We assemble flat display panels and carry them between storage cassettes and process machines. Hand carts break glass and bring in dust, so we need a panel transfer robot that serves the whole lane.

1. Carry panels up to 1,000 × 700 mm, short edge first. Rated payload is 20 kg per panel carried, counting whatever holds the panel.
2. Exchange a finished panel for a fresh one in a single stop at a station.
3. Stations stand on both sides of the lane, spread over 2,200 mm of its length, with one more at each end. The near edges of their panels are 1,050 mm from the lane's centreline at the sides, and 4,600 mm apart from end to end.
4. Serve panel heights from 1,300 to 2,600 mm above the floor. The ceiling is at 3,700 mm.
5. Cassettes leave 40 mm free under each panel, over the middle 300 mm of its width.
6. Rated speeds: 1.5 m/s along the lane, 0.6 m/s up and down, 2 m/s in and out of a station, 120°/s turning.
7. Put panels down within 1 mm of the taught place.
8. It works in a clean room and must not shed dust on the glass.
9. Raised loads must not fall if power is lost or if part of the drive fails.
10. No more than 2,400 kg on the floor.
11. Greasing and the change of worn parts must be possible with the robot in the lane.
12. Three-phase 200 V and air at 5 bar. The control cabinet stands outside the lane and is ordered separately.

We need 60 a year. This is a middle-priced machine: price counts, but stopped lines cost more. The maker will be an ordinary machine builder with machining, sheet metal, welding, painting and assembly. It can buy castings, forgings, profiles, mouldings, printed parts, electronics and motion components.

**Design reasoning**

## What the lane dictates

The side stations leave a lane 2,100 mm wide. Everything that turns must stay inside a radius of 1,050 mm, yet the panel must come out wholly beyond that line. Two panels have to be held at once, one above the other.

The load cases are the standing weight on an arm beside its column, a start or stop along the track with the column raised above it, and a run into the end stops. I estimate 1,200 kg moving on the track and 300 kg on the lift.

## Layout

| Choice | Option | Verdict |
|---|---|---|
| Base | Fixed arm | Must reach 2,300 + 1,000 = 3,300 mm to the far edge of an end station's panel; too long |
| | Overhead gantry | Puts guides and drives above the glass |
| | **Carriage on a floor track** | Running gear stays below the panels, with the rails under covers |
| Column | On the turning axis | Arm unit is 620 wide; even against the column's 155 mm half depth its corner swings √(775² + 933²) = 1,213 mm |
| | **725 mm off the axis, arm unit over the axis** | Swing is √(310² + 933²) = 983 mm |
| Reach | Folding arms | Three rotary joints a hand, each adding play and a seal |
| | **One straight slide a hand** | A 1,720 mm unit gives 1,200 mm of stroke and still turns in the lane |
| Lift | Toothed belt alone | A broken belt drops 300 kg |
| | **Ball screw with its own brake** | Holds after a belt failure |

At full stroke the panel's rear edge is 1,086 mm from the axis, 36 mm more than needed.

## Four motions and their drives

| Axis | Drive | Rated output | Demand |
|---|---|---|---|
| Travel | 3 kW, 6:1, pinion of 96 mm | 14.3 × 6 / 0.048 × 0.9 = 1.6 kN | 1,200 kg at 1.3 m/s² |
| Swivel | 2 kW, belt 1.68:1, reducer 59:1 | 9.55 × 99.4 × 0.8 = 760 Nm | about 390 kg m² at 1.9 rad/s² |
| Lift | 3 kW, belt 2:1, 40 mm lead | 14.3 × 2 × 2π / 0.04 × 0.85 = 3.8 kN | 300 × 9.81 = 2.9 kN standing |
| Each hand | 750 W, 5:1, 40-tooth belt wheel | 2.4 × 5 / 0.0318 × 0.87 = 330 N | about 55 kg, drive included, at 6 m/s² |

The travel and swivel motors' rated power and torque give 2,000 rpm. At full speed, travel geared 10:1 would need 2,984 rpm, and the swivel with a 2:1 belt 2,360 rpm. With 6:1 and a 38-tooth motor pulley they need 1,790 and 1,987 rpm. This costs force: the higher gearing would give 2.7 kN and 900 Nm.

The carriage runs on two size 45 rails with four preloaded blocks. At 1.5 m/s it has ½ × 1,200 × 1.5² = 1,350 J. Two urethane buffers at each end take 850 J apiece.

## Turning with the cables inside

A hollow cycloidal reducer carries the turret on its own bearings, rated for 12.7 kNm of tilt. I estimate 4 kNm standing. The travel drive's peak adds 4.8 kN × 860/1,200 at about 1.3 m, or 4.5 kNm, so travel torque needs no cap.

The swivel covers -210° to +120°, so the hands face both sides and both ends. Cables rise through the reducer's bore and lie straight at mid-range. They twist 165° each way, which needs 165/360 = 0.46 m of free length at 360° a metre. An acetal sleeve keeps them off the fast shaft.

## A long screw that must not whirl

0.6 m/s on a 40 mm lead is 900 rpm. The screw spans 2,538 mm between bearing centres and has a root of about 34.5 mm. With one end fixed and one supported, the usual formula allows 15.1 × 10⁷ × 34.5 / 2,538² = 810 rpm. With both ends fixed, the factor of 21.9 allows 1,170 rpm.

Each end therefore gets a clamped pair of 7206 angular contact bearings. A shim ground to measure stretches the screw by 0.1 mm. Both housings can shift 1 mm, so they are set into line with the nut before tightening.

The spring brake sits on the screw itself: 32 Nm against 300 × 9.81 × 0.04 / 2π = 19 Nm. Its pulse sensor is compared with the motor's encoder, so a parted belt closes the brake.

## Hanging the arm beside the column

The saddle runs on two size 35 rails inside the column, and its four legs pass through two slots. A cast bracket carries the arm unit from there. About 2.7 kN at 717 mm from the bolt group gives 1.9 kNm. Eight M12 screws at 35 kN, with friction of 0.15 and a mean radius of 93 mm, hold 3.9 kNm. A hard stop of the lift can double the load and use that up, so two 10 mm dowels back the joint.

## Two panels past each other

The hands carry their panels 70 mm apart in height. The upper hand's post stands 426 mm from the middle, outside the lower panel's edge at 350 mm. The lower vacuum valve is a flat type and passes 48 mm under the upper panel.

Fingers are carbon tubes 20 mm high with 8 mm cups, so 28 mm enters the 40 mm gap. Four of them span 228 mm.

## Dust

The slides open sideways, below the panels. A steel band behind each slot touches nothing, and a fan under the central beam draws air inward round it. Two more fans draw air out of the column, 1,120 mm above the floor. Blocks have seals, and the energy chains are a low-dust type.

## Materials and processes at 60 a year

Dedicated press or die-casting tools don't pay. Patterns and simple profile dies do.

| Pieces | Material | Process and what it asks |
|---|---|---|
| Track frame | Mild steel S235 | Sawn and welded; 25 mm beds leave 5 mm to mill for rail seats and shoulders |
| Carriage | S235 | Laser-cut plate with welded ribs; seats milled after welding |
| Radial arm | Ductile iron | Sand cast round one core; 1° draft, machining stock |
| Column | S235 | Two 140 × 100 × 6 tubes in a bent 4 mm shell; beds milled after welding |
| Bracket | Aluminium A356 | Sand cast; 12 mm walls, 22 mm at the bolted back |
| Central beam, slide housings, sliders | Aluminium 6063-T6 | Extruded; seats milled |
| Saddle, saddle plate, posts, bridges, hand plates | Aluminium 6061-T6 | Milled from plate |
| Bearing housings | Steel C45 | Turned |
| Covers | Steel DC01, aluminium 5052-H32 | Laser-cut, edges rounded, bent where needed, powder coated |
| Slot bands | Stainless steel 304 | Laser-cut strip |

Bare cut edges can cut a fitter's hands, so all sheet covers have theirs rounded before coating. The column's diaphragms stand 1 mm clear of the shell, which slides down over them and would jam on a closer fit.

Motors, gearboxes, reducer, screw, guides, rack, belts, fingers, chains, valves and fans are bought.

## Building and servicing it

1. Weld and mill the frame, level it on its jack screws, shim and anchor it, then fit rails and rack.
2. Lower the carriage on its blocks, with the reducer fitted.
3. Build the column lying down, bolt it to the radial arm, and lower both on the reducer.
4. Fit the bracket, arm unit and hands; pull in cables, test brakes and close covers.

The lift motor comes out through the column's back. The 121 mm lift pulley fits through a 136 × 82 mm hatch. The twisting cables part at plugs behind a hatch, which also frees the swivel belt. A port in the column's face lets a grease gun reach the ball screw.

## Check against the brief

| Need | Verdict |
|---|---|
| 1 Panel, payload | Panel size met: drawn in, its corner swings √(350² + 886²) = 953 mm of the 1,050 allowed; drives sized for 20 kg a hand; sag at full reach to be tested |
| 2 Exchange in one stop | Met: two independent hands |
| 3 Stations | Met: 2,480 mm usable travel; 1,086 mm to the panel edge; end stations have 26 mm to spare |
| 4 Heights | Met: both hands cover 1,140 to 2,890 mm; top at about 3,292 mm |
| 5 Gap under panel | Width met at 228 mm; 28 mm high, so 12 mm is left for sag and lift-off: to be tested |
| 6 Speeds | Hands met without margin: they need 3,000 rpm, about the motors' rated speed. Travel and swivel met: they need 1,790 and 1,987 rpm from motors rated for 2,000 rpm. The lift's motor needs 1,800 rpm of the same rating, but screw whirl at 0.6 m/s is to be tested |
| 7 Within 1 mm | To be tested |
| 8 Dust | To be tested |
| 9 No falling load | Power loss and a broken belt are covered, stopping distance to be tested; a failed ball nut is not covered: missed there; a catch nut on the same screw, with its own hold on the saddle, must take up the load, and room for it is to be worked out |
| 10 Mass | About 2,200 kg by estimate; to be weighed |
| 11 Access | Missed for the ball screw: it is 2,697 mm long and comes out upward, which takes 3,235 + 2,697 = 5,932 mm under a 3,700 mm ceiling. A way to lay the column down in the lane, or to bring the screw out through its face, must be worked out. The rest is to be tested on the first robot |
| 12 Supplies | Met: 200 V motors, ejectors fed at 5 bar, and cables that end at two sockets for the separate cabinet |
| Middle price | Not costed; all pieces must be priced at 60 a year before release |

Some weak spots stay open. A full-speed run into the track buffers squeezes them by perhaps 28 of their 63 mm, which averages 1.5² / (2 × 0.028) = 40 m/s². On 860 kg at 1.3 m that is 45 kNm at the reducer, beyond the 25 kNm it allows in a shock, so the safety system in the cabinet must brake first. In case it fails, hydraulic shock absorbers must replace these buffers: a 150 mm stroke averages 1.5² / (2 × 0.15) = 7.5 m/s², or 8.4 kNm on top of the standing 4. Its first 100 mm must lie within the travel, for a slow carriage to press in, as the turned arm unit has only 2,300 - 1,250 - 983 = 67 mm from the end of travel to an end station's panel. The absorbers may lengthen the track. Real bearing seats are softer than the whirl formula assumes, and a screw 3.4 K warmer than the column loses its stretch, so the whirl speed must be worked out again with both. The slot bands are not tensioned, so a long one can lean on its groove; a spring at one end must keep each taut and clear. The weldments are milled without stress relief and can warp afterwards: they must be annealed before milling, or their beds measured again before the rails go on. The column's tubes and head have no fitting clearance in the shell: its sides, open in front, must be spread as it slides down over the tubes, and the head's edges ground to fit.

Still open, as the model below doesn't have them:

- Holding up its release: catch nut, shock absorbers, a way out for the ball screw
- Can follow on the first robot: band springs

design.py (build123d, millimetres) builds the pieces and their assembly, and ends with product, the parts list, where each made piece names the folder of its shop programs. Its other words: bodies: what moves as one, the first standing still; joins: how the copies of a body hold; joints: a tree, each at 0 in the pose drawn; couples: gears, screws, belts and cables; cables: drawn only; order: each copy with the way it comes from, and how far; show: about six seconds of the product at work; stands: false if it is held, hung or bolted down; mounted: what a wall, door or bench holds; yearly: how many are made in a year; spec: the ratings, loads, sizes and flows of such a product; drives: what moves each axis; tools: tool points with their payload. Part 1 of 5:

FILE: design.py
"""Panel transfer robot: floor track, swivel, lifting column and two sliding hands."""

import math
from collections import namedtuple
from functools import cache

from build123d import *


def grid(xs, ys):
    return [(x, y) for x in xs for y in ys]


def both(*values):
    return [side * v for v in values for side in (-1, 1)]


def row(count, pitch):
    return [(k - (count - 1) / 2) * pitch for k in range(count)]


def ring(count, diameter, start=0, centre=(0, 0)):
    turns = [math.radians(start + 360 * k / count) for k in range(count)]
    return [(centre[0] + diameter / 2 * math.cos(a), centre[1] + diameter / 2 * math.sin(a)) for a in turns]


def shifted(points, dx, dy):
    return [(x + dx, y + dy) for x, y in points]


# ---------------------------------------------------------------- standard parts
PITCH = {3: 0.5, 4: 0.7, 5: 0.8, 6: 1, 8: 1.25, 10: 1.5, 12: 1.75, 16: 2, 24: 3}
TAP_DRILL = {3: 2.5, 4: 3.3, 5: 4.2, 6: 5, 8: 6.8, 10: 8.5, 12: 10.2, 16: 14, 24: 21}
CLEAR = {3: 3.4, 4: 4.5, 5: 5.5, 6: 6.6, 8: 9, 10: 11, 12: 13.5, 16: 17.5}
COUNTERBORE = {4: 8, 5: 10, 6: 11, 8: 15, 10: 18, 12: 20, 16: 26}
CAP_HEAD = {3: (5.5, 2.5), 4: (7, 3), 5: (8.5, 4), 6: (10, 5), 8: (13, 6), 10: (16, 8), 12: (18, 10), 16: (24, 14)}  # ISO 4762: head, key
WASHER = {6: (6.4, 12, 1.6), 8: (8.4, 16, 1.6), 12: (13, 30, 6)}  # ISO 7089, but for the heavy M12 to DIN 7349, which lies on aluminium
CLINCH_SHANK, CLINCH_BODY = (5.4, 0.9), (7.9, 2)  # self-clinching nut M4
FOOT_DOWEL, BRACKET_DOWEL, HAND_DOWEL, NECK_DOWEL = (12, 40), (10, 32), (8, 22), (5, 16)  # ISO 2338
DOWEL_SLOT = (2, 0.05)  # of two dowels far apart, the second enters a slot that is so much longer and wider than itself
SHEET, SHEET_R = 2, 2  # covers; their cut edges are rounded before coating
BED_FLAT, BED_T = 25, 20  # beds are milled after welding; a strip of the flat stays, as a shoulder for the rail
SEAT, SHOULDER, FACE_STOCK = 2, 3, 1.5  # depth of a milled seat, height of a milled shoulder, stock on an extrusion
LEAD_IN = 1
PLAY = 0.05  # inside bought units, and a side at their pilots
SPIGOT_PLAY = 0.1  # a side, in a milled seat

# Profile rail guides to ISO 12090, sizes 45, 35 and 20
Guide = namedtuple("Guide", "w h pitch holes end screw seat height gap block_w block_l block_pitch block_screw block_depth")
TRAVEL_GUIDE = Guide(45, 38, 105, 36, 22.5, 12, 21, 60, 9.5, 120, 140, (80, 100), 12, 22)
LIFT_GUIDE = Guide(34, 29, 80, 30, 40, 8, 17, 55, 7.5, 70, 112, (50, 50), 8, 13)
HAND_GUIDE = Guide(20, 17.5, 60, 24, 20, 5, 9, 30, 4.5, 44, 78, (36, 32), 5, 7)

# Servo motors with brake and absolute encoder, 130 and 80 mm flanges
Servo = namedtuple("Servo", "size length flange pilot pilot_h pcd screw shaft shaft_l")
SERVO_3KW = Servo(130, 233, 14, 110, 6, 145, 8, 24, 65)
SERVO_2KW = Servo(130, 180, 14, 110, 6, 145, 8, 22, 55)
SERVO_750W = Servo(80, 149, 8, 70, 3, 90, 5, 19, 35)
KEY = {19: (6, 2.5), 20: (6, 2.5), 22: (8, 3), 24: (8, 3), 40: (12, 3)}  # width, height over the shaft: DIN 6885, but for the servo makers' 8 mm key on 22
KEY_PLAY = 0.3

# Planetary gearboxes, sizes 155 and 80
Gearbox = namedtuple("Gearbox", "d length pilot pilot_h pcd screw shaft shaft_l collar motor ratio")
TRAVEL_GEARBOX = Gearbox(155, 165, 120, 5, 140, 10, 40, 70, 12, SERVO_3KW, 6)
HAND_GEARBOX = Gearbox(80, 94, 60, 3, 70, 6, 20, 44, 18, SERVO_750W, 5)

# Toothed belt stages, HTD 8M and 5M
Stage = namedtuple("Stage", "pitch small large length width back cord groove depth tip")
SWIVEL_STAGE = Stage(8, 38, 64, 1120, 30, 2.2, 0.7, 5.5, 3.6, 0.9)
LIFT_STAGE = Stage(8, 24, 48, 544, 30, 2.2, 0.7, 5.5, 3.6, 0.9)
HAND_STAGE = Stage(5, 40, 40, 3380, 25, 1.8, 0.6, 3.3, 2.2, 0.6)
PULLEY_SCREW_Z = 14

Chain = namedtuple("Chain", "width height wall radius pitch fixed moving reach")
TRAVEL_CHAIN = Chain(141, 35, 8, 120, 56, 1330, 80, -8.5)
LIFT_CHAIN = Chain(60, 26, 5, 75, 40, 570, 620, 85)
LOWER_CHAIN = Chain(24, 15, 4, 38, 20, 60, 660, 11)
UPPER_CHAIN = LOWER_CHAIN._replace(reach=-LOWER_CHAIN.reach)
CHAIN_END_L, CHAIN_END_HOLES, CHAIN_END_DEPTH, CHAIN_GAP = 40, grid(both(10), [0]), 11, 0.5

# Cables, rated for bends of 7.5 diameters where they move and 3 where they lie still, and for a twist of 360 degrees a metre
# either way; their clamps, in which a way is (along, height, cable)
LARGE_D, SWIVEL_D, HAND_D, TRUNK_D, ENCODER_D, AIR_D, LEAD_D = 12, 11, 9, 9, 7, 6, 5
LANE, LANES = 12, (AIR_D, AIR_D, TRUNK_D, TRUNK_D, HAND_D, HAND_D, LARGE_D, SWIVEL_D, ENCODER_D, LARGE_D)  # their pitch; as they leave the travel chain
SLEEVE_LANES, UNDER_PLATE, HOLDER_Y, POST_LANE, POST_LANES = grid(row(4, LANE), both(8)), 10, 16, 7, (8, 16)
CableClamp = namedtuple("CableClamp", "size ways holes hole")
CARRIAGE_CLAMP = CableClamp((152, 20, 22), [(x, UNDER_PLATE, d) for x, d in zip(row(len(LANES), LANE), LANES)], grid(both(68), [0]), 5)
HUB_CLAMP = CableClamp((72, 20, 31), [(x, HOLDER_Y - y, d) for (x, y), d in zip(SLEEVE_LANES, LANES)], grid(both(30), [0]), CLEAR[4])
POST_CLAMP = CableClamp((28, 14, 28), [(POST_LANE, z, d) for z, d in zip(POST_LANES, (AIR_D, LEAD_D))], [(-POST_LANE, 0)], CLEAR[4])


def tip_radius(stage, teeth):
    return teeth * stage.pitch / math.tau - stage.cord


def centres(stage):
    free = stage.length - (stage.small + stage.large) * stage.pitch / 2
    step = (stage.large - stage.small) * stage.pitch / math.pi
    return round((free + math.sqrt(free**2 - 2 * step**2)) / 4, 1)


def rail_length(guide):
    return (guide.holes - 1) * guide.pitch + 2 * guide.end


def block_holes(guide):
    return grid(*(row(2, pitch) for pitch in guide.block_pitch))


def rail_holes(guide):
    return grid(row(guide.holes, guide.pitch), [0])


# ---------------------------------------------------------------- track
TRACK_L, TRACK_W, COVER_TOP, COVER_W, COVER_LIP, COVER_R = 4000, 1600, 370, 390, 90, 3
GAP_Y = TRACK_W / 2 - COVER_W  # the covers' and beams' inner faces
SLEEPER_W, SLEEPER_H, SLEEPER_L, SLEEPER_Z = 70, 40, 1780, 10
SLEEPER_X = [TRACK_L / 2 + x for x in row(6, (TRACK_L - SLEEPER_W) / 5)]
SLEEPER_TOP = SLEEPER_Z + SLEEPER_H
JACK_Y, ANCHOR_Y, ANCHOR_D = 826, 865, 18
INNER_JACK_Y = 330  # a second jack beside each beam keeps the four inner sleepers from sagging
PAD_L, PAD_T, SHIM_L, SHIM_HOLE = 90, 8, 50, 16.5
PAD_Y = (SLEEPER_L - PAD_L) / 2
BEAM_W, BEAM_H, BEAM_WALL, BEAM_L = 200, 100, 8, TRACK_L - 2 * SHEET
TRAVEL_RAIL_Y, TRAVEL_BED_W = 470, 80
BED_LENGTHS = 2  # the track's beds come in two lengths, each within one set-up of the machine
TRAVEL_RAIL_Z = SLEEPER_TOP + BEAM_H + BED_T
END_TUBE, END_WALL = 80, 6
END_X = SHEET + END_TUBE / 2
END_TOP = SLEEPER_TOP + END_TUBE
POST_W, POST_H, POST_WALL, POST_Y, POST_CAP_T = 140, 130, 10, 330, 5
TRACK_BUFFER, TRACK_BUFFER_Z = (100, 63, 12, 12), 203  # diameter, height, stud, stud length
LUG_L, LUG_H, LUG_T, LUG_HOLE, LUG_Y = 60, 90, 12, 18, (45, 125)  # for shipping, an M16 bolt goes through this fork and the carriage's eye
RIB_W, RIB_T, RIB_R, RIB_REACH, RIB_HOLE_X = 60, 6, 8, 240, 17
COVER_SCREW_Z = (90, 325)
SEAM_X, SEAM_GAP = SLEEPER_X[2], 6
SHORT_COVER = (SHEET + SHEET_R, SEAM_X - SEAM_GAP / 2)
LONG_COVER = (SEAM_X + SEAM_GAP / 2, TRACK_L - SHEET - SHEET_R)
SHORT_COVER_X = [SLEEPER_X[k] - RIB_HOLE_X for k in (0, 1, 2)]
LONG_COVER_X = [SLEEPER_X[k] + RIB_HOLE_X for k in (2, 3, 4, 5)]
STRIP_W, PANEL_RETURN = 100, 80
PANEL_HOLES = grid(both(300), [SLEEPER_TOP + END_TUBE / 2])
CHAIN_X, CHAIN_Y = 520, -704  # the travel chain's bend and its lane, under the near cover
TROUGH_X, TROUGH_Y, TROUGH_H, TROUGH_SCREW_Y = (290, 1860), (-785, -612), 50, -624  # the first of two lengths
TRAVEL_CHAIN_Z = SLEEPER_TOP + SHEET + TRAVEL_CHAIN.height / 2 + TRAVEL_CHAIN.radius
TRAVEL_CHAIN_HOLES = shifted(CHAIN_END_HOLES, CHAIN_X + TRAVEL_CHAIN.fixed - CHAIN_END_L / 2, SHEET + TRAVEL_CHAIN.height / 2)
SOCKET_Z, SOCKET_FLANGE, SOCKET_CUT = (105, 185), (140, 43), (112, 35)  # size 24B heavy-duty connectors
SOCKET_HOLES = grid(both(65), both(16))
EARTH_AT, EARTH_LUG = (SLEEPER_X[-1], TROUGH_SCREW_Y, SLEEPER_TOP), (11, 1.2, 7, 22)  # ring, its thickness, barrel, length
EARTH_STUD, EARTH_STUD_AT = (5, 12), (CHAIN_Y + 10, 64)  # self-clinching, flush with the socket panel's outside

# ---------------------------------------------------------------- carriage and travel drive
HUB_X, TRAVEL = 750, 2500
CARRIAGE_L, CARRIAGE_W, CARRIAGE_T = 1210, 1070, 25
BLOCK_SEAT_L, BLOCK_PLAY, SEAT_R = 160, 3, 8  # the near blocks lie against their seats' shoulders, the far ones have play
CARRIAGE_WAIST = (340, 425)  # half length and half width of the waist between the blocks
CARRIAGE_Z = TRAVEL_RAIL_Z + TRAVEL_GUIDE.height - SEAT
CARRIAGE_TOP = CARRIAGE_Z + CARRIAGE_T
TRAVEL_BLOCKS = grid(both(440), both(TRAVEL_RAIL_Y))
TRAVEL_BLOCK_HOLES = [p for block in TRAVEL_BLOCKS for p in shifted(block_holes(TRAVEL_GUIDE), *block)]
WEB_SPAN, WEB_H, WEB_T, WEB_TAPER = (75, 460), 90, 20, (160, 30)  # four ribs run from under the reducer toward the blocks
STRIKE = (110, 80, 20)  # meets a track buffer's whole face
EYE_T, EYE_ROOT = 20, 100
CARRIAGE_LIFTING = grid(both(540), both(200))  # M16, for eye bolts; the frame takes them in its jack screws' threads
MODULE, PINION_TEETH, PINION_W, PINION_HUB, BACKLASH = 3, 32, 28, (70, 31), 0.2
PINION_WASHER = (10.5, 50, 5)
PINION_R = MODULE * PINION_TEETH / 2
RACK_SIZE, RACK_TEETH, RACK_SEAT, RACK_HOLE_Z, RACK_BED_W = 29, 288, 20, 9, 40
RACK_L = RACK_TEETH * MODULE * math.pi
RACK_SCREWS, RACK_SCREW_PITCH = 22, 125
RACK_HOLES = row(RACK_SCREWS, RACK_SCREW_PITCH)
TRAVEL_BED_L, RACK_BED_L = TRAVEL_GUIDE.holes * TRAVEL_GUIDE.pitch / BED_LENGTHS, RACK_SCREWS * RACK_SCREW_PITCH / BED_LENGTHS
DRIVE_X, DRIVE_Z, DRIVE_FACE_Y = 460, 146, -318  # the gearbox's face
RACK_X = HUB_X + DRIVE_X + (RACK_TEETH / 2 - 12) * MODULE * math.pi  # a gap lies under the pinion
RACK_Y, RACK_Z = -GAP_Y + BED_T, DRIVE_Z - PINION_R - (RACK_SIZE - MODULE)
DRIVE_BRACKET_W, DRIVE_BRACKET_T, DRIVE_BRACKET_DROP, DRIVE_BRACKET_X, DRIVE_DOWEL_X = 220, 24, 85, both(72, 96), both(20)
DRIVE_BRACKET_AT, DRIVE_BRACKET_TOP = (DRIVE_X, DRIVE_FACE_Y - DRIVE_BRACKET_T / 2), CARRIAGE_Z + SEAT - DRIVE_Z
DRIVE_BRACKET_HOLES, DRIVE_DOWELS = (shifted(grid(xs, [0]), *DRIVE_BRACKET_AT) for xs in (DRIVE_BRACKET_X, DRIVE_DOWEL_X))
CHAIN_ARM_X, CHAIN_ARM_W, CHAIN_ARM_Y, CHAIN_ARM_T = -170, 100, (-750, -340), 6
CHAIN_ARM_HOLES, CARRIAGE_CLAMP_AT = grid(both(30), (-360, -405)), (LANE, -395)
STOP_ANGLE, STOP_HALF = 135, 15  # the middle of the swivel's dead sector, and half of it: the hands face both sides and both ends of the track
STOP_R, STOP_SPAN, STOP_H = 350, (300, 450), 130
STOP_BUFFER, STOP_BUFFER_Z = (100, 50, 12, 12), 79
DOG, DOG_SEAT, DOG_SPOT, DOG_SCREW, DOG_HOLES = (100, 45, 120), 76, 6, 16, grid(row(3, 31), [0])  # it is let into the tail
STOP_FACE = DOG[1] / 2 + STOP_BUFFER[1]  # from the dog's middle plane, when it meets a buffer
SWIVEL = [STOP_ANGLE + STOP_HALF - 360, STOP_ANGLE - STOP_HALF]

# ---------------------------------------------------------------- swivel
ARM_Z, ARM_H, ARM_W, ARM_WALL, COLUMN_OFFSET = 395, 185, 310, 12, 725
HUB_D, HUB_SKIRT, HUB_OPENING, HUB_RIM, HUB_DECK, LID_T = 435, 80, 390, 20, 20, 6
HUB_BLEND, HUB_LIFTING = 80, (180, 0)  # radius between hub and arm; M12 for an eye bolt
LID_HOLES = ring(8, 412, 22.5)
GREASE_HOLE, GREASE_Z = 22, -42
TAIL_L, TAIL_W, TAIL_H, TAIL_FACE_X, TAIL_FLOOR = 463, 256, 95, 229, 30
ARM_PAD_T, ARM_WINDOWS, ARM_STEP = 32, ((410, 216), (150, 254)), 2  # under the column; the lift's pulley and belt come down through the second
DRAFT, CAST_R, CAST_STOCK, TOP_STOCK = 1, 8, 4, 5.5
HATCH, HATCH_WINDOW, HATCH_HOLES = (170, 115), (136, 82), grid(both(76), both(48))
SIDE_HATCH, END_HATCH_Z, HATCH_SEAT = (-390, 78), 85, 2
REDUCER_RATIO, REDUCER_D, REDUCER_FLANGE, REDUCER_FLANGE_T = 59, 325, 390, 30  # hollow cycloidal reducer
REDUCER_FOOT, REDUCER_CORE, REDUCER_SPIGOT, REDUCER_SPIGOT_H = (290, 35), 250, 130, 8
REDUCER_SHAFT, REDUCER_BORE = 112, 80
REDUCER_Z, REDUCER_SEAT_D = CARRIAGE_TOP - SEAT, 300
REDUCER_SEAT = ARM_Z - REDUCER_Z
REDUCER_FOOT_HOLES, REDUCER_CASE_HOLES, REDUCER_SHAFT_HOLES = ring(12, 240), ring(16, 358, 11.25), ring(6, 96)
CASE_SPOT = (24, 1.5)  # spot faces on the cast deck
HUB_CLAMP_AT, HOLDER_T, HOLDER_FOOT, HOLDER_W, HOLDER_HOLES = (-155, 138), 4, (-196, -165), 30, grid([-180], (-11, 5))
SLEEVE_D, SLEEVE_BORE, SLEEVE_L, SLEEVE_FLANGE, SLEEVE_HOLES = 74, 64, 240, (98, 8), ring(4, 86, 45)
SWIVEL_MOTOR_X, SWIVEL_PULLEY_Z, PULLEY_W, PULLEY_RECESS, PULLEY_SEAT = centres(SWIVEL_STAGE), 438, 37, 4, 25
ARM_VENTS = shifted(grid(row(3, 160), both(70)), -COLUMN_OFFSET, 0) + shifted(grid(both(18), both(45)), SWIVEL_MOTOR_X, 0)  # in the floor
TAIL_MOTOR_HOLE, TAIL_CABLE_HOLE, TAIL_CABLE_X = 120, (32, 92), 269
MOTOR_PLATE, MOTOR_PLATE_T, MOTOR_PLATE_SLOTS, SLOT_TRAVEL = (136, 184), 12, grid(both(30), both(77)), 8
HOOD_X, HOOD_Z, HOOD_LAP, HOOD_SETBACK = (235, TAIL_L + SHEET), (473, 734), 55, 22
HOOD_FOOT_HOLES, HOOD_LAP_HOLES = grid((310, 430), [482]), grid([268], (530, 695))
BOARD, BOARD_T, BOARD_HOLES, STANDOFF_D, STANDOFF_H = (120, 70), 1.6, grid(both(55), both(30)), 4.2, 10
BOARD_PLUGS = {"trunk": (0, -22), "encoder 1": (-32, 22), "encoder 2": (32, 22), "aux 1": (-38, -22), "aux 2": (38, -22), "brake": (0, 22)}
PLUG_H, CELL_PEG_D, CELL_PEGS = 10, 2.6, [(-23.2, 6), (23.2, -6)]

# ---------------------------------------------------------------- column
COLUMN_X = HUB_X - COLUMN_OFFSET
COLUMN_W, COLUMN_D, COLUMN_TOP, SHELL_T, SHELL_R = 480, 310, 3290, 4, 12
SLOT_X = (131, 190)
FOOT_PLATE, FOOT_SKIM = 60, 0.3  # ground on both faces; the last of the underside comes off after welding
FOOT_Z, FOOT_H, CAP_H = ARM_Z + ARM_H, FOOT_PLATE - 1, 53
FOOT_TOP, CAP_Z = FOOT_Z + FOOT_H, COLUMN_TOP - SHEET - CAP_H
FOOT_HOLES, FOOT_SEAT, FOOT_DOWELS = grid(both(122, 164, 206), both(128)), 30, [(-220, -75), (220, -75)]
FOOT_DOWEL_DEPTH = 22
FOOT_POCKET, FOOT_DECK, FOOT_CABLES = (136, 256), 12, (-150, 89, 110, 36)
FOOT_VENTS = grid(both(135, 195), (-5, 40))  # into the welded tubes
NOTCH_W, FACE_T, FACE_FLANGE = 170, 3, 18
FACE_HOLE_X, FACE_HOLE_Z = both(55), (FOOT_Z + 18, CAP_Z + 28)
PANEL_W, PANEL_INSET = 160, 10
END_PANEL_L, PORT_PANEL_L, MID_PANEL_L, PORT_D, PORT_Z = 625, 480, 250, 45, 150
FACE_PANELS = [(928, END_PANEL_L), (1525, PORT_PANEL_L), (1930, MID_PANEL_L), (2335, PORT_PANEL_L), (2912, END_PANEL_L)]  # middle, length
TUBE_W, TUBE_D, TUBE_WALL, HEAD_T = 140, 100, 6, 20
HEAD_Z, HEAD_LIFTING = CAP_Z - HEAD_T, grid(both(55), [55])  # M16, for eye bolts, under the cap's lid
TUBE_X = COLUMN_W / 2 - SHELL_T - TUBE_W / 2
LIFT_RAIL_X, LIFT_RAIL_Y, LIFT_RAIL_Z, LIFT_BED_W = 135, -52, 1955, 50  # the rails run on under the buffers' stroke at both ends
TUBE_BACK = LIFT_RAIL_Y + BED_T + TUBE_D
DIAPHRAGM_Z, DIAPHRAGM_T, DIAPHRAGM_PLAY, WIRE_HOLE, WIRE_D = (1300, 2000, 2700), 6, 1, (-60, 108), 24  # the play is toward the shell
FAN_AT, FAN_SIZE, FAN_FLANGE, FAN_HOLES = grid(both(140), [1120]), 120, 150, grid(both(67), both(67))
MOTOR_COVER, MOTOR_COVER_Z, LIFT_MOTOR_WINDOW = (230, 370), 840, (190, 330)  # in the back; the lift motor comes out here on its plate
MOTOR_COVER_HOLES = [p for p in grid((-105, 0, 105), (-175, 0, 175)) if p != (0, 0)]
CAP_HOLES, CAP_SEAT, CAP_WINDOW, CAP_POCKET = grid(both(212), (-120, 0, 120)), 44, (180, 266), (150, 76, 250, 40)
CAP_LID, CAP_LID_HOLES = (214, 290), grid(both(99), (-130, 0, 130))
SCREW_Y, SCREW_D, SCREW_LEAD = -50, 40, 40  # ball screw
THRUST_BEARING = (30, 62, 16)  # 7206; a clamped pair, back to back, holds each end of the screw against tilting, so that it doesn't whirl
THRUST_D, THRUST_H, THRUST_FLANGE, THRUST_SPIGOT, THRUST_NECK, THRUST_FLAT = 86, 50, (120, 15), (70, 10), 54, 51
THRUST_HOLES, RETAINER_HOLES, RETAINER_T = ring(4, 100, 45), ring(4, 74), 8
RETAINER_GAP = 0.5  # a retainer stands so far off its housing, and bears on the outer rings alone
THRUST_Z = FOOT_TOP + THRUST_H - 2 * THRUST_BEARING[2]
LOCK_NUT, LOCK_THREAD, SCREW_END, PULLEY_WASHER = (48, 12), 14, 22, (10.5, 32, 5)
TOP_SPIGOT, TOP_FLANGE, TOP_HOLES = 128, (160, 10), ring(4, 144, 45)
TOP_SEAT_D, TOP_SEAT_Z, TOP_ROOF = 164, CAP_Z - SEAT, 6  # the housing's seat in the head; the upper pair's shoulder lies so far under it
TOP_NUT_Z, BRAKE_Z = TOP_SEAT_Z - TOP_ROOF, TOP_SEAT_Z + TOP_FLANGE[1]
TOP_BEARING_Z = TOP_NUT_Z - 2 * THRUST_BEARING[2]
BEARING_SHIM_T = 4
HOUSING_SET = 1  # both bearing housings can be set so far each way, into line with the nut
BRAKE_D, BRAKE_H, BRAKE_BORE, BRAKE_HOLES, BRAKE_SEAT, BRAKE_SENSOR = 128, 42, 25, ring(3, 112, 90), 34, (24, 30, 20)
LIFT_MOTOR_Y, LIFT_PULLEY_Z, LIFT_MOTOR_HOLE = SCREW_Y + centres(LIFT_STAGE), FOOT_Z + 5, 84
LIGHTENING = (6, 72, 22)  # holes in the large lift pulley: count, circle, diameter
LIFT_BUFFER, LIFT_BUFFERS = (60, 100, 10, 15), grid(both(74), [-117])

# ---------------------------------------------------------------- saddle and bracket
SADDLE_Z = 1770
SADDLE_W, SADDLE_H, SADDLE_T, LEG_X, LEG_GAP = 372, 486, 25, (138, 182), 50
SADDLE_Y = LIFT_RAIL_Y - LIFT_GUIDE.height
SADDLE_TOE = (210, 50)  # it meets the lower buffers while the bracket is still well above the hub
LIFT = (FOOT_TOP + LIFT_BUFFER[1] + SADDLE_TOE[1] + SADDLE_H / 2 - SADDLE_Z, HEAD_Z - LIFT_BUFFER[1] - SADDLE_H / 2 - SADDLE_Z)  # from buffer to buffer
LIFT_BLOCKS, SADDLE_SHOULDER = grid(both(LIFT_RAIL_X), both(170)), LIFT_RAIL_X + LIFT_GUIDE.block_w / 2
LIFT_BLOCK_HOLES = [p for block in LIFT_BLOCKS for p in shifted(block_holes(LIFT_GUIDE), *block)]
SADDLE_SEAT, SADDLE_WINDOW = 14, (110, 108, 84)
LIFT_CHAIN_AT, CHAIN_SEAT = (-8, 36, 2510), 6  # its bend
LIFT_CHAIN_HOLES = [(LIFT_CHAIN_AT[0] - LIFT_CHAIN.radius, LIFT_CHAIN_AT[2] - LIFT_CHAIN.fixed + CHAIN_END_L / 2 + z) for z, _ in CHAIN_END_HOLES]
LIFT_CHAIN_END = (LIFT_CHAIN_AT[0] + LIFT_CHAIN.radius, LIFT_CHAIN_AT[2] - LIFT_CHAIN.moving + CHAIN_END_L / 2 - SADDLE_Z)
PLATE_W, PLATE_T, PLATE_Y, PLATE_NOTCH, PLATE_SEAT = 350, 30, -165, (44, 32), 18
LEG_HOLES, PLATE_WINDOW = grid(both(sum(LEG_X) / 2), both(85, 225)), (130, 62, 84)
NUT_D, NUT_L, NUT_FLANGE, NUT_HOLES = 70, 120, (108, 16), ring(6, 88)
NUT_HOUSING, NUT_HOUSING_HOLES, NUT_HOUSING_DOWELS = (110, 110, 70), grid(both(44), both(20)), grid(both(44), [0])
BRACKET_Y, BRACKET_D, BRACKET_WALL, BRACKET_BACK = -325, 260, 12, 22
# The bracket from the front and from above, about the column's axis and the saddle's middle
BRACKET_SIDE = [(-170, -235), (256, -392), (860, -392), (860, -249), (402, -249), (245, -90), (245, 175), (-170, 175)]
BRACKET_FRONT_CUT, BRACKET_BACK_CUT = (62, 115), (75, 115)
BRACKET_PAD, BRACKET_PAD_T, BRACKET_CABLES = 270, 30, 70
BRACKET_HOLES, BRACKET_DOWELS = grid((-45, 60), (-105, -30, 45, 115)), [(8, -105), (8, 115)]
BRACKET_SPOT, DOWEL_DEPTH = (32, 2), 15  # spot faces for the washers; how deep the large dowels are pressed in
BRACKET_COVER_AT, BRACKET_COVER, BRACKET_WINDOW = (70, 2), (320, 310), (280, 270)
BRACKET_COVER_HOLES = [p for p in grid((-150, 0, 150), (-145, 0, 145)) if p != (0, 0)]
BRACKET_HATCH = (346, -320)
BRACKET_BACK_PAD, BRACKET_BACK_AT = (320, 360), (0, -20)  # faced for the saddle plate
PAD_HOLES, PAD_DOWELS = grid(both(90), (-90, 0, 90)), [(0, -95), (0, 95)]

# ---------------------------------------------------------------- arm unit; a module's Z points outward
UNIT_Y, UNIT_Z, UNIT_L, UNIT_H = -57, 1665, 1720, 170
SPINE_W, SPINE_SIDE, SPINE_ROOF, SPINE_FLOOR, SPINE_END_T = 280, 12, 6, 10, 10
SPINE_END_HOLES = grid(both(SPINE_W / 2 - SPINE_SIDE / 2), both(60))
SPINE_COVER, SPINE_COVER_HOLES, SPINE_WINDOW = (250, 1360), grid(both(116), row(5, 330)), (212, 240)
MOTOR_LID, MOTOR_LID_Y, MOTOR_LID_HOLES, MOTOR_WINDOW = (200, 124), 796, grid(both(91), both(45)), (160, 84)
MODULE_W, WEB, FLANGE, RIM, CHAMFER, BACK_CHAMFER = 170, 12, 6, (85, 105, 125, 14), 25, 10  # rim: from, step, to, thickness
MODULE_HOLES, MODULE_MOTOR_HOLE, MODULE_CABLES, MODULE_CABLE_D = grid(row(4, 420), both(22)), 112, grid(both(722), [-56]), 22
MODULE_VENTS, MODULE_VENT_D, SPINE_FAN_Y = grid(row(3, 420), [0]), 40, -560  # a fan under the spine draws air in at the modules' slots
MODULE_SLOT, SHROUD_L, COVER_SCREW_A = 34, 125, 115
SLIDE_COVER_L = UNIT_L - 2 * SHROUD_L - 2
SLIDE_COVER_X, SHROUD_X = row(4, 480), (UNIT_L - SHROUD_L) / 2
SHROUD_HOLE_X = both(40)
END_CAP_T, END_CAP_HOLES = 16, grid(both(40), [6]) + grid(both(77), [95])
CAP_PLATE, CAP_PLATE_A, CAP_PLATE_HOLES = (128, 126), 80, grid(both(54), (27, 133))
TENSION_A, TENSION_D, TENSION_SEAT = 54, 44, 8
HAND_RAIL_Y, HAND_STROKE, OVERTRAVEL = 55, 1200, 10
SLIDER_Y = UNIT_Y + HAND_STROKE / 2
PULLEY_X, BELT_A, HAND_PULLEY_W = centres(HAND_STAGE) / 2, 86, 32
MOUNT, MOUNT_WALL, MOUNT_HOLES, MOUNT_SEAT = (120, 126, 50), 10, grid(both(44), both(52)), 40
IDLER_SLIDE, IDLER_BOSS, IDLER_HOLES = (120, 110, 12), (50, 54), grid(both(35), both(41))
HAND_BUFFER, HAND_BUFFER_A = (60, 25, 8, 10), 50
SLIDER_L, SLIDER_W, SLIDER_T, SLIDER_A, SLIDER_BELOW = 200, 154, 10, 149, 32
BELT_WAY = (34, 7)  # width and depth of the channel in a slider's underside, in which the belt's return run passes free
HAND_BLOCK_A, HAND_SEAT_W = WEB + HAND_GUIDE.height, 2 * HAND_RAIL_Y + HAND_GUIDE.w
SLIDER_LAND = (HAND_GUIDE.block_w / 2 - HAND_RAIL_Y + BLOCK_PLAY, HAND_RAIL_Y - HAND_GUIDE.block_w / 2)  # the upper blocks lie against it
HAND_BLOCKS = grid(both(58), both(HAND_RAIL_Y))
HAND_BLOCK_HOLES = [p for block in HAND_BLOCKS for p in shifted(block_holes(HAND_GUIDE), *block)]
HAND_CHAIN_A, HAND_CHAIN_Y, HAND_CHAIN_END_A = 106, -56, 142  # its bend, its lane and its moving end
HAND_CHAIN_HOLES = shifted(CHAIN_END_HOLES, 0, HAND_CHAIN_A - LOWER_CHAIN.radius)
CLAMP, CLAMP_HOLES, BELT_SQUEEZE = (70, 64, 10), grid(both(25), both(26)), 0.2
CLAMP_ACCESS, ACCESS_D = [p for x in both(HAND_STROKE / 2) for p in shifted(CLAMP_HOLES, x, BELT_A)], 10  # for the clamp's screws and their key
BELT_GROOVES = grid(row(SLIDER_L // HAND_STAGE.pitch + 1, HAND_STAGE.pitch), [BELT_A - HAND_BLOCK_A])  # for the belt's teeth
GROOVE_L, GROOVE_W = HAND_STAGE.width + 1, 3
BAND_W, BAND_T, BAND_TAB, BAND_GROOVE, BAND_SCREW_A = 40, 0.5, 20, (42, 2), 138
NECK_FLANGE, NECK_H, NECK_HOLES, NECK_DOWELS = (62, 10), 30, grid(both(30, 85), both(25.5)), [(-57, -25.5), (57, 25.5)]
NECK_A = (176, 286)  # the upper hand's neck is the longer: its post passes outside an 810 wide panel on the lower hand
POST_X, POST_DOWEL_X, PIN_DEPTH = row(4, 50), both(50), 12

# ---------------------------------------------------------------- hands; the lower is on the left
HAND_POST_T, HAND_POST_WEB, HAND_POST_DROP, HAND_POST_SEAT, POST_CLAMP_Z = 30, 8, 25, 20, 50
HAND_POST_X = [SPINE_W / 2 + a + HAND_POST_T / 2 for a in NECK_A]
CARRIER_Y = 125  # the hands' own origin
HAND_LEAD = SLIDER_Y - CARRIER_Y  # they reach so far ahead of their sliders, so that a panel comes right out past the arm unit's nose
HAND_Z = (1790, 1860)  # undersides of the hand plates
HAND_PLATE, HAND_PLATE_Y = (400, 270, 25), 140  # its middle lies so far behind the hand's origin
BRIDGE_X, BRIDGE_H, BRIDGE_LAP = 125, (30, 75), 25  # inner end; heights; what lies over the upper hand's plate
BRIDGE_Y = (HAND_LEAD, 110)  # the middle of each bridge's seat on its post
BRIDGE_Z = (HAND_Z[0] - BRIDGE_H[0], HAND_Z[1] + HAND_PLATE[2] + BRIDGE_LAP - BRIDGE_H[1])
LOWER_BRIDGE_NOSE, LOWER_BRIDGE_HEEL, UPPER_POST_KNEE, UPPER_POST_HEEL = (205, 300), 240, (-150, 10), 75
BRIDGE_SEAT, BRIDGE_SUNK, BRIDGE_POCKET = 20, 10, (316, 190, 170, 60)
HAND_HOLES, HAND_DOWELS = grid((142, 182), (30, 85, 195)), [(162, 57), (162, 195)]
LOWER_HAND_DOWELS = [(-x, y) for x, y in HAND_DOWELS]
FINGER_X, FINGER, FINGER_WALL, FINGER_TIP, FINGER_ROOT = row(4, 66), (30, 20), 2, -755, 265
FINGER_HOLE_Y, CUP_Y, CUP = (40, 230), (-735, -535, -335, -135), (20, 8)
DUCT_D, DUCT_X, DUCT_Z = 4, 9, -8  # in a finger
VALVE, VALVE_SEAT, VALVE_HOLES, VALVE_AT = (100, 90), 10, grid(both(38), [0]), ((-262, 350), (100, 258))
VALVE_H = (30, 85)  # the lower valve is a flat one, and passes 48 under the upper hand's panel
SENSOR, SENSOR_X, SENSOR_HOLES = (30, 16, 20), both(66), both(10)

# ---------------------------------------------------------------- features that many pieces share
WAYS = {"+X": (1, 0, 0), "-X": (-1, 0, 0), "+Y": (0, 1, 0), "-Y": (0, -1, 0), "+Z": (0, 0, 1), "-Z": (0, 0, -1)}
ON_BASE, UNDER_TOP = (Align.CENTER, Align.CENTER, Align.MIN), (Align.CENTER, Align.CENTER, Align.MAX)
HoleNote = namedtuple("HoleNote", "kind at out d depth through top top_depth")
HOLE_TABLE = []  # every drilled hole is noted here, for the programs


def spots(out, level, points=((0, 0),), frame=Location()):
    """Places on the face that looks along out, at that level; points give the other two coordinates in their order."""
    k = "XYZ".index(out[1])
    return [frame * Plane((*p[:k], level, *p[k:]), x_dir=(0, 1, 0) if k == 0 else (1, 0, 0), z_dir=WAYS[out]).location for p in points]


def sink(places, d, depth, tip=None):
    with Locations(*places):
        if tip is None:
            Cylinder(d / 2, depth, align=UNDER_TOP, mode=Mode.SUBTRACT)
        else:
            Cone(tip / 2, d / 2, depth, align=UNDER_TOP, mode=Mode.SUBTRACT)


def note(kind, places, d, depth, through, top=0, top_depth=0):
    HOLE_TABLE.extend(HoleNote(kind, p.position, Plane(p).z_dir, d, depth, through, top, top_depth) for p in places)


def drilled(places, d, depth):
    sink(places, d, depth)
    note("drill", places, d, depth, True)


def reamed(places, d, depth, through=True):
    sink(places, d, depth)
    if not through:
        sink(places, d - 0.3, depth + 2)
    note("ream", places, d, depth, through)


def tapped(places, m, depth, through=False):
    """A blind thread is drilled three pitches deeper."""
    sink(places, m, depth)
    if not through:
        sink(places, TAP_DRILL[m], depth + 3 * PITCH[m])
    note("tap", places, m, depth, through)


def counterbored(places, m, depth, seat):
    """For a cap screw that clamps the thickness seat."""
    sink(places, CLEAR[m], depth)
    sink(places, COUNTERBORE[m], depth - seat)
    note("drill", places, CLEAR[m], depth, True, COUNTERBORE[m], depth - seat)


def clinch_holes(places, t):
    drilled(places, CLINCH_SHANK[0], t)


def spotfaced(places, d, depth):
    sink(places, d, depth)
    note("spotface", places, d, depth, False, d, depth)


def countersunk(places, m, depth):
    sink(places, CLEAR[m], depth)
    sink(places, 2.24 * m, 1.12 * m, tip=0)
    note("sink", places, CLEAR[m], depth, True, 2.24 * m)


def lead_in(places, d):
    sink(places, d + 2 * LEAD_IN, 2 * LEAD_IN, tip=d - 2 * LEAD_IN)
    note("chamfer", places, d, LEAD_IN, False)


def outline(corners):
    """A face from corners (x, y) or (x, y, radius)."""
    if sum(a[0] * b[1] - a[1] * b[0] for a, b in zip(corners, corners[1:] + corners[:1])) < 0:
        corners = corners[::-1]
    face = Face(Wire.make_polygon([(*c[:2], 0) for c in corners]))
    for radius in {c[2] for c in corners if len(c) > 2 and c[2]}:
        wanted = [Vector(c[:2]) for c in corners if c[2:] == (radius,)]
        face = face.fillet_2d(radius, [v for v in face.vertices() if any((Vector(v) - w).length < 1e-6 for w in wanted)])
    return face


def rectangle(w, h, r=0, at=(0, 0)):
    return outline([(at[0] + x * w / 2, at[1] + y * h / 2, r) for x, y in ((-1, -1), (1, -1), (1, 1), (-1, 1))])


def beside(points, t, closed=False):
    """The line that runs t to the left of points."""
    pairs = list(zip(points, points[1:] + points[:1] * closed))
    lefts = [Vector(a[1] - b[1], b[0] - a[0]).normalized() for a, b in pairs]
    around = zip(lefts[-1:] + lefts, lefts) if closed else zip(lefts[:1] + lefts, lefts + lefts[-1:])
    return [tuple(Vector(p) + (a + b) * (t / (1 + a.dot(b))))[:2] for p, (a, b) in zip(points, around)]


def folded(points, t=SHEET, r=SHEET_R):
    """The section of a sheet whose outside follows points, with all bends turning left."""
    bend = lambda line, radius: [line[0], *((*p, radius) for p in line[1:-1]), line[-1]]
    return outline(bend(points, r + t) + bend(beside(points, t), r)[::-1])


def prism(face, axis, start, end, mode=Mode.ADD):
    """Extrudes a face along an axis; its two coordinates are the other axes in their order."""
    plane = {"X": Plane.YZ.offset(start), "Y": Plane.XZ.offset(-start), "Z": Plane.XY.offset(start)}[axis]
    extrude(plane * face, amount=abs(end - start), dir=WAYS[("+" if end > start else "-") + axis], mode=mode)


def cut(face, axis, start, end):
    prism(face, axis, start, end, Mode.SUBTRACT)


def disc(d, at=(0, 0)):
    return Pos(*at) * Face(Wire.make_circle(d / 2))


def dowel_slot(d, pair):
    """The slot for a pair's second dowel. It points at the first, so it sets the angle and leaves their distance free."""
    (x0, y0), (x, y), (longer, wider) = *pair, DOWEL_SLOT
    with BuildSketch(mode=Mode.PRIVATE) as slot:
        with Locations((x, y)):
            SlotOverall(d + longer, d + wider, rotation=math.degrees(math.atan2(y - y0, x - x0)))
    return slot.sketch.face()


def turned(corners, mode=Mode.ADD):
    """Revolves corners (radius, z) about Z."""
    revolve(Plane.XZ * outline(corners), Axis.Z, mode=mode)


def hollow_section(w, h, wall, axis, start, end):
    prism(rectangle(w, h, 2 * wall), axis, start, end)
    cut(rectangle(w - 2 * wall, h - 2 * wall, wall), axis, start, end)


def drafted(corners, half, radius=CAST_R):
    """A casting's body that parts at y = 0: corners (x, z) run anticlockwise, and it narrows toward y = +-half."""
    slope = half * math.tan(math.radians(DRAFT))
    rims = [(Plane.XZ.offset(-y) * outline([(*p, radius) for p in beside(corners, inset, True)])).outer_wire() for y, inset in ((-half, slope), (0, 0), (half, slope))]
    solid = Solid.make_loft(rims, ruled=True)
    return solid.fillet(radius / 2, [e for e in solid.edges() if abs(abs(e.center().Y) - half) < 1e-6])


def core_block(corners, start, end):
    """A core's body along Y, from corners (x, z), with all edges rounded."""
    solid = Solid.extrude(Plane.XZ.offset(-start) * outline([(*p, CAST_R) for p in corners]), (0, end - start, 0))
    return solid.fillet(CAST_R / 2, solid.edges().group_by(Axis.Y)[0] + solid.edges().group_by(Axis.Y)[-1])


def keyed(d, more=0):
    """The section of a shaft with its key, or of the bore for it."""
    width, over = KEY[d]
    return (disc(d) + rectangle(d / 2 + over + more, width, at=((d / 2 + over + more) / 2, 0))).face()


def cover_plate(size, holes, radius=6, screw=4, t=SHEET):
    prism(rectangle(*size, radius), "Z", 0, t)
    drilled(spots("+Z", t, holes), CLEAR[screw], t)


# ---------------------------------------------------------------- track
@cache
def make_sleeper():
    with BuildPart() as sleeper:
        Box(SLEEPER_W, SLEEPER_L, SLEEPER_H, align=ON_BASE)
        tapped(spots("+Z", SLEEPER_H, grid([0], both(INNER_JACK_Y, JACK_Y))), 24, SLEEPER_H, through=True)
        drilled(spots("+Z", SLEEPER_H, grid([0], both(ANCHOR_Y))), ANCHOR_D, SLEEPER_H)  # M16 floor anchors
        tapped(spots("+Z", SLEEPER_H, [(0, TROUGH_SCREW_Y)]), 5, 12)
    return sleeper.part


@cache
def make_level_pad():
    with BuildPart() as pad:
        prism(rectangle(SLEEPER_W, PAD_L, 3), "Z", 0, PAD_T)
        drilled(spots("+Z", PAD_T, [(0, ANCHOR_Y - PAD_Y)]), ANCHOR_D, PAD_T)
    return pad.part


@cache
def make_foot_shim():
    """Once the track is level, shims fill the gap under each anchor, so that its nut can't bend the sleeper"""
    with BuildPart() as shim:
        prism(rectangle(SLEEPER_W, SHIM_L, 3), "Z", PAD_T, SLEEPER_Z)
        drilled(spots("+Z", SLEEPER_Z), SHIM_HOLE, SLEEPER_Z - PAD_T)
    return shim.part


@cache
def make_track_beam():
    with BuildPart() as beam:
        hollow_section(BEAM_W, BEAM_H, BEAM_WALL, "X", -BEAM_L / 2, BEAM_L / 2)
    return beam.part


def bed(length, width, count, pitch, screw, shoulder):
    """The shoulder stands so far from the row of threads, toward +Y."""
    with BuildPart() as flat:
        Box(length, width, BED_FLAT, align=ON_BASE)
        cut(rectangle(length, width, at=(0, shoulder - width / 2)), "Z", BED_T, BED_FLAT)
        tapped(spots("+Z", BED_T, grid(row(count, pitch), [0])), screw, BED_T, through=True)
    return flat.part


@cache
def make_travel_bed():
    return bed(TRAVEL_BED_L, TRAVEL_BED_W, TRAVEL_GUIDE.holes // BED_LENGTHS, TRAVEL_GUIDE.pitch, TRAVEL_GUIDE.screw, TRAVEL_GUIDE.w / 2)


@cache
def make_rack_bed():
    return bed(RACK_BED_L, RACK_BED_W, RACK_SCREWS // BED_LENGTHS, RACK_SCREW_PITCH, 8, RACK_HOLE_Z)


@cache
def make_end_tube():
    with BuildPart() as tube:
        hollow_section(END_TUBE, END_TUBE, END_WALL, "Y", -GAP_Y, GAP_Y)
        tapped(spots("-X", -END_TUBE / 2, [(y, 0) for y, _ in PANEL_HOLES]), 5, END_WALL, through=True)
    return tube.part

@cache
def make_buffer_post():
    with BuildPart() as post:
        hollow_section(END_TUBE, POST_W, POST_WALL, "Z", 0, POST_H)
        tapped(spots("+X", END_TUBE / 2, [(0, TRACK_BUFFER_Z - END_TOP)]), TRACK_BUFFER[2], POST_WALL, through=True)
    return post.part


@cache
def make_post_cap():
    with BuildPart() as cap:
        prism(rectangle(END_TUBE - POST_WALL, POST_W - POST_WALL, 1.5 * POST_WALL), "Z", 0, POST_CAP_T)
    return cap.part


@cache
def make_lock_lug():
    with BuildPart() as lug:
        prism(outline([(-LUG_L / 2, 0), (LUG_L / 2, 0), (LUG_L / 2, LUG_H, 20), (-LUG_L / 2, LUG_H, 20)]), "Z", -LUG_T / 2, LUG_T / 2)
        drilled(spots("+Z", LUG_T / 2, [(0, LUG_H - LUG_L / 2)]), LUG_HOLE, LUG_T)
    return lug.part


@cache
def make_cover_rib():
    """Stands on a sleeper with its back at y = 0, and reaches in under the cover's top."""
    high = COVER_TOP - SHEET - SLEEPER_TOP
    with BuildPart() as rib:
        prism(folded([(0, 0), (0, high), (-RIB_REACH, high)], RIB_T, RIB_R), "X", -RIB_W / 2, RIB_W / 2)
        tapped(spots("+Y", 0, grid(both(RIB_HOLE_X), [z - SLEEPER_TOP for z in COVER_SCREW_Z])), 5, RIB_T, through=True)
    return rib.part


def beam_cover(span, screws_x):
    high, middle = COVER_TOP - SLEEPER_TOP, sum(span) / 2
    with BuildPart() as cover:
        prism(folded([(0, -high), (0, 0), (-COVER_W, 0), (-COVER_W, -COVER_LIP)], r=COVER_R), "X", span[0] - middle, span[1] - middle)
        drilled(spots("+Y", 0, shifted(grid(screws_x, COVER_SCREW_Z), -middle, -COVER_TOP)), CLEAR[5], SHEET)
    return cover.part


@cache
def make_short_cover():
    return beam_cover(SHORT_COVER, SHORT_COVER_X)


@cache
def make_long_cover():
    return beam_cover(LONG_COVER, LONG_COVER_X)


@cache
def make_joint_strip():
    """Laps over the seam between two covers, up the side and across the top."""
    with BuildPart() as strip:
        prism(folded([(SHEET, SLEEPER_TOP - COVER_TOP), (SHEET, SHEET), (-COVER_W, SHEET)], r=COVER_R + SHEET), "X", -STRIP_W / 2, STRIP_W / 2)
        drilled(spots("+Y", SHEET, shifted(grid(both(RIB_HOLE_X), COVER_SCREW_Z), 0, -COVER_TOP)), CLEAR[5], SHEET)
    return strip.part


def notched_panel():
    """Closes an end of the track; its returns lap over the covers' sides and tops."""
    half, top, relief = TRACK_W / 2 + SHEET, COVER_TOP + SHEET, SHEET + SHEET_R + 1
    prism(folded([(PANEL_RETURN, half), (0, half), (0, -half), (PANEL_RETURN, -half)]), "Z", SLEEPER_TOP, top - relief)
    for side in (-1, 1):
        prism(folded([(PANEL_RETURN, top), (0, top), (0, top - 20)]), "Y", side * GAP_Y, side * (half - relief))
    cut(rectangle(2 * GAP_Y, 2 * (COVER_TOP - END_TOP), 5, at=(0, COVER_TOP)), "X", 0, SHEET)
    drilled(spots("-X", 0, PANEL_HOLES), CLEAR[5], SHEET)
    for out in ("-Y", "+Y"):
        drilled(spots(out, WAYS[out][1] * half, grid(SHORT_COVER_X[:1], COVER_SCREW_Z)), CLEAR[5], SHEET)


@cache
def make_end_panel():
    with BuildPart() as panel:
        notched_panel()
    return panel.part


@cache
def make_socket_panel():
    with BuildPart() as panel:
        notched_panel()
        for z in SOCKET_Z:
            cut(rectangle(*SOCKET_CUT, 2, at=(-CHAIN_Y, z)), "X", 0, SHEET)
            clinch_holes(spots("-X", 0, shifted(SOCKET_HOLES, -CHAIN_Y, z)), SHEET)
        drilled(spots("-X", 0, [(-EARTH_STUD_AT[0], EARTH_STUD_AT[1])]), EARTH_STUD[0], SHEET)  # the paint is masked round it
    return panel.part


@cache
def make_cable_trough():
    near, far = TROUGH_Y
    with BuildPart() as trough:
        prism(folded([(near, TROUGH_H), (near, 0), (far, 0), (far, TROUGH_H)]), "X", *TROUGH_X)
        drilled(spots("+Z", SHEET, grid(SLEEPER_X[1:3], [TROUGH_SCREW_Y])), CLEAR[5], SHEET)
        drilled(spots("-Y", near, TRAVEL_CHAIN_HOLES), CLEAR[4], SHEET)
    return trough.part


# ---------------------------------------------------------------- carriage
def carriage_seats():
    """In the underside, for the drive's bracket and for the blocks; these run out at the plate's edge."""
    seats = [rectangle(DRIVE_BRACKET_W + 2 * SEAT_R, DRIVE_BRACKET_T + 2 * BLOCK_PLAY, SEAT_R, at=DRIVE_BRACKET_AT)]
    for x, y in TRAVEL_BLOCKS:
        inner, outer = TRAVEL_RAIL_Y - TRAVEL_GUIDE.block_w / 2 - BLOCK_PLAY * (y > 0), CARRIAGE_W / 2 + SEAT_R
        seats.append(rectangle(BLOCK_SEAT_L, outer - inner, SEAT_R, at=(x, math.copysign((outer + inner) / 2, y))))
    return seats


@cache
def make_carriage_plate():
    x, y, (waist_x, waist_y) = CARRIAGE_L / 2, CARRIAGE_W / 2, CARRIAGE_WAIST
    side = [(x, y, 15), (waist_x, y, 15), (waist_x, waist_y, 30), (-waist_x, waist_y, 30), (-waist_x, y, 15), (-x, y, 15)]
    with BuildPart() as plate:
        prism(outline(side + [(-a, -b, r) for a, b, r in side]), "Z", 0, CARRIAGE_T)
        cut(disc(REDUCER_SPIGOT), "Z", 0, CARRIAGE_T)
        cut(disc(REDUCER_SEAT_D), "Z", CARRIAGE_T - SEAT, CARRIAGE_T)
        for seat in carriage_seats():
            cut(seat, "Z", 0, SEAT)
        lead_in(spots("+Z", CARRIAGE_T - SEAT), REDUCER_SPIGOT)
        drilled(spots("+Z", CARRIAGE_T, TRAVEL_BLOCK_HOLES + REDUCER_FOOT_HOLES), CLEAR[12], CARRIAGE_T)
        drilled(spots("+Z", CARRIAGE_T, DRIVE_BRACKET_HOLES), CLEAR[10], CARRIAGE_T)
        reamed(spots("-Z", SEAT, DRIVE_DOWELS), BRACKET_DOWEL[0], CARRIAGE_T - SEAT)
        drilled(spots("+Z", CARRIAGE_T, shifted(CARRIAGE_CLAMP.holes, *CARRIAGE_CLAMP_AT)), CLEAR[5], CARRIAGE_T)
        tapped(spots("+Z", CARRIAGE_T, CARRIAGE_LIFTING), 16, CARRIAGE_T, through=True)
        tapped(spots("+Z", CARRIAGE_T, shifted(CHAIN_ARM_HOLES, CHAIN_ARM_X, 0)), 8, 16)
    return plate.part


@cache
def make_carriage_rib():
    """X runs out from the swivel's axis."""
    (inner, outer), (taper, end) = WEB_SPAN, WEB_TAPER
    with BuildPart() as rib:
        prism(outline([(inner, 0), (inner, -WEB_H, 20), (outer - taper, -WEB_H, 40), (outer, -end, 10), (outer, 0)]), "Z", -WEB_T / 2, WEB_T / 2)
    return rib.part


@cache
def make_strike_plate():
    width, high, thick = STRIKE
    with BuildPart() as strike:
        prism(outline([(-width / 2, 0), (-width / 2, -high, 15), (width / 2, -high, 15), (width / 2, 0)]), "Z", -thick, 0)
    return strike.part


@cache
def make_lock_eye():
    """At either end of the travel, its hole is in line with the lock lugs'; X runs out from the swivel's axis."""
    root, nose = CARRIAGE_L / 2 - EYE_ROOT, LUG_L / 2
    x, y = HUB_X - END_X, END_TOP + LUG_H - nose - CARRIAGE_Z
    with BuildPart() as eye:
        prism(outline([(root, 0), (root, -EYE_T), (root + EYE_ROOT / 2, y - nose, 20), (x + nose, y - nose, nose), (x + nose, 0, nose)]), "Z", -EYE_T / 2, EYE_T / 2)
        drilled(spots("+Z", EYE_T / 2, [(x, y)]), LUG_HOLE, EYE_T)
    return eye.part


@cache
def make_drive_bracket():
    """About the gearbox's axis; the gearbox lies against z = 0."""
    half, top = DRIVE_BRACKET_W / 2, DRIVE_BRACKET_TOP
    with BuildPart() as bracket:
        prism(outline([(-half, top), (-half, -DRIVE_BRACKET_DROP, 30), (half, -DRIVE_BRACKET_DROP, 30), (half, top)]), "Z", 0, DRIVE_BRACKET_T)
        cut(disc(TRAVEL_GEARBOX.pilot), "Z", 0, DRIVE_BRACKET_T)
        lead_in(spots("-Z", 0), TRAVEL_GEARBOX.pilot)
        drilled(spots("+Z", DRIVE_BRACKET_T, ring(4, TRAVEL_GEARBOX.pcd, 45)), CLEAR[10], DRIVE_BRACKET_T)
        tapped(spots("+Y", top, grid(DRIVE_BRACKET_X, [DRIVE_BRACKET_T / 2])), 10, 20)
        reamed(spots("+Y", top, grid(DRIVE_DOWEL_X, [DRIVE_BRACKET_T / 2])), BRACKET_DOWEL[0], DOWEL_DEPTH, through=False)
    return bracket.part


@cache
def make_chain_arm():
    with BuildPart() as arm:
        prism(rectangle(CHAIN_ARM_W, CHAIN_ARM_Y[1] - CHAIN_ARM_Y[0], 8, at=(0, sum(CHAIN_ARM_Y) / 2)), "Z", 0, CHAIN_ARM_T)
        drilled(spots("+Z", CHAIN_ARM_T, CHAIN_ARM_HOLES), CLEAR[8], CHAIN_ARM_T)
        drilled(spots("+Z", CHAIN_ARM_T, shifted(CHAIN_END_HOLES, 0, CHAIN_Y)), CLEAR[4], CHAIN_ARM_T)
    return arm.part


def stop_half_width(x):
    slant = math.radians(STOP_HALF)
    return x * math.tan(slant) - STOP_FACE / math.cos(slant)


def stop_buffer_spots(place=Location()):
    return [spots(out, -side * STOP_FACE, [(STOP_R, STOP_BUFFER_Z)], place * Rot(0, 0, side * STOP_HALF))[0] for side, out in ((-1, "-Y"), (1, "+Y"))]


@cache
def make_swivel_stop():
    """A wedge, so that the dog meets each buffer squarely; X runs out from the swivel's axis."""
    side = [(x, stop_half_width(x)) for x in STOP_SPAN]
    with BuildPart() as stop:
        prism(outline(side + [(x, -y) for x, y in side[::-1]]), "Z", 0, STOP_H)
        tapped(stop_buffer_spots(), STOP_BUFFER[2], STOP_BUFFER[3] + 3)
    return stop.part


@cache
def make_cable_sleeve():
    """Stands still inside the reducer's fast hollow shaft and keeps the cables off it."""
    (flange, thick), bore, out = SLEEVE_FLANGE, SLEEVE_BORE / 2, SLEEVE_D / 2
    with BuildPart() as sleeve:
        turned([(bore + 2, -thick), (flange / 2, -thick), (flange / 2, 0), (out, 0), (out, SLEEVE_L - LEAD_IN), (out - LEAD_IN, SLEEVE_L),
                (bore + 2, SLEEVE_L), (bore, SLEEVE_L - 2), (bore, 2 - thick)])
        drilled(spots("-Z", -thick, SLEEVE_HOLES), CLEAR[4], thick)
    return sleeve.part


# ---------------------------------------------------------------- swivel
def hub_blend(side):
    """The plan of what fills the corner between the arm's side and the hub."""
    y = ARM_W / 2 + HUB_BLEND
    x = -math.sqrt((HUB_D / 2 + HUB_BLEND) ** 2 - y**2)
    return (outline([(x, side * y), (x, 0), (0, 0)]) - disc(2 * HUB_BLEND, (x, side * y))).face()


def arm_window():
    (length, width), (bay, wide) = ARM_WINDOWS
    corner = [(length / 2, width / 2, 25), ((bay + wide - width) / 2, width / 2, 20), (bay / 2, wide / 2, 20)]
    side = corner + [(-x, y, r) for x, y, r in corner[::-1]]
    return Pos(-COLUMN_OFFSET, 0) * outline(side + [(-x, -y, r) for x, y, r in side])


def dog_pocket():
    return rectangle(DOG[0] + 24, DOG[1] + 2 * PLAY, 12, at=(STOP_R, 0))


def radial_arm_body():
    """The outside as cast, with its machining stock; about the swivel's axis, the underside at z = 0."""
    end, pad = -COLUMN_OFFSET - COLUMN_W / 2, -COLUMN_OFFSET + COLUMN_W / 2 + CAST_R
    top = ARM_H + TOP_STOCK
    with BuildPart() as body:
        add(drafted([(end, 0), (0, 0), (0, ARM_H - ARM_STEP), (pad + 40, ARM_H - ARM_STEP), (pad, top), (end, top)], ARM_W / 2))
        with BuildPart():
            for side in (-1, 1):
                prism(hub_blend(side), "Z", 0, ARM_H)
            add(drafted([(-HUB_D, 0), (0, 0), (0, ARM_H - ARM_STEP), (-HUB_D, ARM_H - ARM_STEP)], HUB_D / 2), mode=Mode.INTERSECT)
        add(drafted([(0, 0), (TAIL_L, 0), (TAIL_L, TAIL_H + TOP_STOCK), (0, TAIL_H + TOP_STOCK)], TAIL_W / 2))
        with BuildPart():
            prism(disc(HUB_D), "Z", -HUB_SKIRT - 20, top + 20)
            add(drafted([(-HUB_D, -HUB_SKIRT), (HUB_D, -HUB_SKIRT), (HUB_D, top), (-HUB_D, top)], HUB_D / 2 + 20), mode=Mode.INTERSECT)
    return body.part
